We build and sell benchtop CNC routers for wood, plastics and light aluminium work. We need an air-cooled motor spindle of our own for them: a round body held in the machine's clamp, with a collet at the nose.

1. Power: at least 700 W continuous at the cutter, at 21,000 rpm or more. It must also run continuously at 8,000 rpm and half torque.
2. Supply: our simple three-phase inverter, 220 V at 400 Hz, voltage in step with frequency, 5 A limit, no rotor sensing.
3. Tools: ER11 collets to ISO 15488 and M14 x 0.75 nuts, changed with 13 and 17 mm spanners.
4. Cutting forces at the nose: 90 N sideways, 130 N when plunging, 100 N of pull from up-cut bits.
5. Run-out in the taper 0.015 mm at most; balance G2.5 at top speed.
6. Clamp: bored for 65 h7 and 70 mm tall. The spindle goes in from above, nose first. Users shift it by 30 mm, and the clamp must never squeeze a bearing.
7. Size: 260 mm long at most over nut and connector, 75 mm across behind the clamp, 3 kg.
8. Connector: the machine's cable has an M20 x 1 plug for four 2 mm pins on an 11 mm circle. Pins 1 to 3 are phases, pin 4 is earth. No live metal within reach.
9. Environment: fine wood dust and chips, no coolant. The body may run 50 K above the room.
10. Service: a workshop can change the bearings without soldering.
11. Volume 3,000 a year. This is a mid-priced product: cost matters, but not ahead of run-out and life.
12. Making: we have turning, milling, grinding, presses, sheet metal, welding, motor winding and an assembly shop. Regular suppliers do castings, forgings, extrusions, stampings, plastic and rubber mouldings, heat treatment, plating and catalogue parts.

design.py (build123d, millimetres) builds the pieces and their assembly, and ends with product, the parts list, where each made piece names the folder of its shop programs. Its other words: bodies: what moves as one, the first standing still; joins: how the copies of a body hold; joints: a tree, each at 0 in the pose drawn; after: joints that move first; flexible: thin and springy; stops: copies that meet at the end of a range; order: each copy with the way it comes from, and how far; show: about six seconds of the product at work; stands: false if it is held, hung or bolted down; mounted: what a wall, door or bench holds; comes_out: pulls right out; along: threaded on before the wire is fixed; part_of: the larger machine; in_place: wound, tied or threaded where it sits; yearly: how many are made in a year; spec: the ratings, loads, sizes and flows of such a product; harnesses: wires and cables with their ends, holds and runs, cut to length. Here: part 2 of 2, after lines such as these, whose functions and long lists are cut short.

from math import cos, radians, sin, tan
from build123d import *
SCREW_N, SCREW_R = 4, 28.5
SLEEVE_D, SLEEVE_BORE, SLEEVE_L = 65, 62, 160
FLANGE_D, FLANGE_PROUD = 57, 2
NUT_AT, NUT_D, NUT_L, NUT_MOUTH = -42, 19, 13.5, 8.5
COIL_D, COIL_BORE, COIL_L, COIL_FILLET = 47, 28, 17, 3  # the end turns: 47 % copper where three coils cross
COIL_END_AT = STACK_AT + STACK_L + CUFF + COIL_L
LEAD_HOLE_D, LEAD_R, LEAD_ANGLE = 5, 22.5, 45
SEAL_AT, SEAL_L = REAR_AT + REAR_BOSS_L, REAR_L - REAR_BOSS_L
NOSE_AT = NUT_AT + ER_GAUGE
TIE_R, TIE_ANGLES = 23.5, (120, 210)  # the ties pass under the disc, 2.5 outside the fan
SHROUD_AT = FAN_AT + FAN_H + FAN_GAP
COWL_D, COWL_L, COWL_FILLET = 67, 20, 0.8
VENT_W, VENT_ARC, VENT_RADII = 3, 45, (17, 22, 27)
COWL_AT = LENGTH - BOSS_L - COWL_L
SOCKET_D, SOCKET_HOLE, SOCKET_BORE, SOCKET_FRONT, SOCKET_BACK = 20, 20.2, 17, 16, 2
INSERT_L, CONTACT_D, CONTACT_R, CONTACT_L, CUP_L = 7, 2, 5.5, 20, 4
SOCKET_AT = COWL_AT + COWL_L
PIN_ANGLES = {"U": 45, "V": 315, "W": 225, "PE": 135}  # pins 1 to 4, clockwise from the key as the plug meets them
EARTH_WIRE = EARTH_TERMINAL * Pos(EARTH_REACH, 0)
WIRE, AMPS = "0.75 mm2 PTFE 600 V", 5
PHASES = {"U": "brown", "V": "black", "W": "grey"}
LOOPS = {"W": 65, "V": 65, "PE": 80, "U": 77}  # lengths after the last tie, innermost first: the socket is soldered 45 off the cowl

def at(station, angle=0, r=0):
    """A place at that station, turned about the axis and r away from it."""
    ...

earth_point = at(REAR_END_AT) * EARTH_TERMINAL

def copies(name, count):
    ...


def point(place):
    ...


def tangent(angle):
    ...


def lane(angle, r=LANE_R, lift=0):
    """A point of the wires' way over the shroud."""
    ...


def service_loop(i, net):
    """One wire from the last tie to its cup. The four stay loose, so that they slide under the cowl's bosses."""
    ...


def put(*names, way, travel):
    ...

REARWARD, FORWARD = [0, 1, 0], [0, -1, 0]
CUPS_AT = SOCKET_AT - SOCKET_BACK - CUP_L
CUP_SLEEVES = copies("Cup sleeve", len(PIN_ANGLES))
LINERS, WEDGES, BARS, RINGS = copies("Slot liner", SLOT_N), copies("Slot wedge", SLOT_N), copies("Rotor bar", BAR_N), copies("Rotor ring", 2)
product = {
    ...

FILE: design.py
    "harnesses": [{
        "name": "Motor leads and earth",
        "after": "Rear housing-1",
        "ends": {
            # The leads are brazed to the coil ends and laced to the end turns before the varnish
            "winding": {"on": "Winding-1", "by": "lead", "at": point(at(COIL_END_AT, LEAD_ANGLE, COIL_D / 2 - COIL_FILLET)), "out": REARWARD, "row": tangent(LEAD_ANGLE)},
            "earth": {"on": "Earth screw-1", "by": "ring M3", "at": point(earth_point), "out": list(earth_point.x_axis.direction), "row": REARWARD, "after": "Earth screw-1"},
            **{f"pin {net}": {"on": "Socket pins-1", "by": "solder", "at": point(at(CUPS_AT, angle, CONTACT_R)), "out": FORWARD} for net, angle in PIN_ANGLES.items()},
        },
        "holds": {
            "seal": {"by": "Lead seal-1", "at": point(at(SEAL_AT + SEAL_L / 2, LEAD_ANGLE, LEAD_R)), "along": REARWARD, "after": "Lead seal-1"},
            **{f"tie {i}": {"tie": "Fan shroud-1", "at": lane(angle, TIE_R), "along": tangent(angle), "after": "Fan shroud-1"} for i, angle in enumerate(TIE_ANGLES, 1)},
        },
        "runs": [
            # Tie 1 keeps the leads from under the cowl's screw wells; tie 2 takes a pull on the socket, and keeps the earth wire's slack from the fan
            {"via": ["winding", 20, "seal", 50, lane(LEAD_ANGLE, LEAD_R, -2), lane(65, lift=4), lane(90, lift=2), "tie 1", 36, lane(180), "tie 2"], "cover": "white sleeve"},
            ["earth", 36, point(at(SHROUD_AT) * EARTH_WIRE), lane(180, 22.5, 2.5), "tie 2"],
            *[service_loop(i, net) for i, net in enumerate(LOOPS)],
        ],
        "wires": [
            *[[net, f"winding.{i}", f"pin {net}.{i}", f"{WIRE} {colour}", AMPS] for i, (net, colour) in enumerate(PHASES.items(), 1)],
            ["PE", "earth.1", "pin PE.4", f"{WIRE} green-yellow"],
        ],
    }],
    "order": [
        {"group": "cage", "steps": [
            {"put": ["Rotor stack-1"]},
            put(*BARS, way=REARWARD, travel=80),
            put("Rotor ring-1", way=FORWARD, travel=10),
            put("Rotor ring-2", way=REARWARD, travel=10)]},
        put("Finned core-1", way=REARWARD, travel=10),
        {"group": "stator", "steps": [
            {"put": ["Stator stack-1"]},
            put(*LINERS, way=REARWARD, travel=80),
            {"put": ["Winding-1"], "in_place": "wound"},
            put(*WEDGES, way=REARWARD, travel=100)]},
        put("@stator", way=REARWARD, travel=135),
        put("Rear housing-1", way=REARWARD, travel=25),  # it slides down the leads
        {"put": ["Lead seal-1"], "in_place": "poured"},
        put("Sleeve-1", way=REARWARD, travel=160),
        put("Earth lock washer-1", way=REARWARD, travel=15),
        put("Earth screw-1", way=REARWARD, travel=20),  # through washer and ring terminal, 1 N m
        {"group": "front end", "steps": [
            {"put": ["Front housing-1"]},
            *[put(f"Front bearing outer ring-{i}", f"Front bearing inner ring-{i}", way=FORWARD, travel=30) for i in (1, 2)],
            put("Bearing cover-1", way=FORWARD, travel=10)]},
        {"group": "rotor", "steps": [{"put": ["Shaft-1"]}, put("@cage", way=REARWARD, travel=125)],
         "then": "balance in two planes to G2.5 by drilling the rings"},
        {"group": "shaft unit", "steps": [
            {"put": ["@rotor"]},
            put("@front end", way=FORWARD, travel=55),
            put("Nose disc-1", way=FORWARD, travel=35)]},
        put("@shaft unit", way=FORWARD, travel=155),
        put(*copies("Front screw", SCREW_N), way=FORWARD, travel=25),
        put("Wave spring-1", way=REARWARD, travel=45),
        put("Thrust washer-1", way=REARWARD, travel=45),
        *[put(f"Rear bearing outer ring-{i}", f"Rear bearing inner ring-{i}", way=REARWARD, travel=40) for i in (1, 2)],
        put("Rear bolt-1", way=REARWARD, travel=35),
        put("Fan-1", way=REARWARD, travel=20),
        {**put("Fan shroud-1", way=REARWARD, travel=35),  # over the wires, with both ties already in its slots
         "then": "draw the earth wire snug, close the ties, and lead the four ends out through the cowl's socket hole"},
        put("Cowl-1", way=REARWARD, travel=10),
        put(*copies("Cowl screw", SCREW_N), way=REARWARD, travel=45),
        {"group": "socket", "steps": [
            {"put": ["Socket shell-1", "Socket insert-1", "Socket pins-1"], "then": "slip a sleeve on each wire, and solder the cups outside the cowl"},
            put(*CUP_SLEEVES, way=FORWARD, travel=10)]},
        put("@socket", way=REARWARD, travel=45),
        {**put(*copies("Socket screw", SCREW_N), way=REARWARD, travel=25), "then": "test the earth bond, the phase resistances and the insulation"},
        {"group": "chuck", "steps": [{"put": ["Collet nut-1"]}, put("Collet-1", way=REARWARD, travel=15)]},
        {**put("@chuck", way=FORWARD, travel=15), "then": "run in, and trim the balance at 24,000 rpm with set screws in the nose disc"},
    ],
    "show": [
        {"move": {"nut": 1800}, "seconds": 1.2},
        {"move": {"nut": 0}, "seconds": 1.2},
        {"move": {"spin": 2160}, "seconds": 3.6, "steady": True},
    ],
    "spec": {
        "volts": 220,
        "watts": 800,
        "grams": 2700,
        "size": [COWL_D, SOCKET_AT + SOCKET_FRONT - NUT_AT, COWL_D],
        "mates": [["Shaft-1", "ER11 chuck"], ["Collet-1", "ER11 collet"], ["Collet nut-1", "ER11 nut"]],
        "loads": [
            {"on": "Shaft-1", "newtons": 100, "way": [1, 0, 0], "at": point(at(NOSE_AT))},
            {"on": "Shaft-1", "newtons": 150, "way": REARWARD, "at": point(at(NOSE_AT))},
            {"on": "Shaft-1", "newtons": 110, "way": FORWARD, "at": point(at(NOSE_AT))},  # the pull of an up-cut bit
            {"joint": "spin", "newton_metres": 0.32},
        ],
        # The fan drives about 5 l/s through the ducts; the pressure is what it reaches when they are blocked
        "flows": [{"of": "air", "bar": 0.01, "in": point(at(COWL_AT + COWL_L - 1, 225, VENT_RADII[1])), "out": point(at(1, 235, (FLANGE_D + SLEEVE_BORE) / 4)), "bore": 2.5}],
    },
}
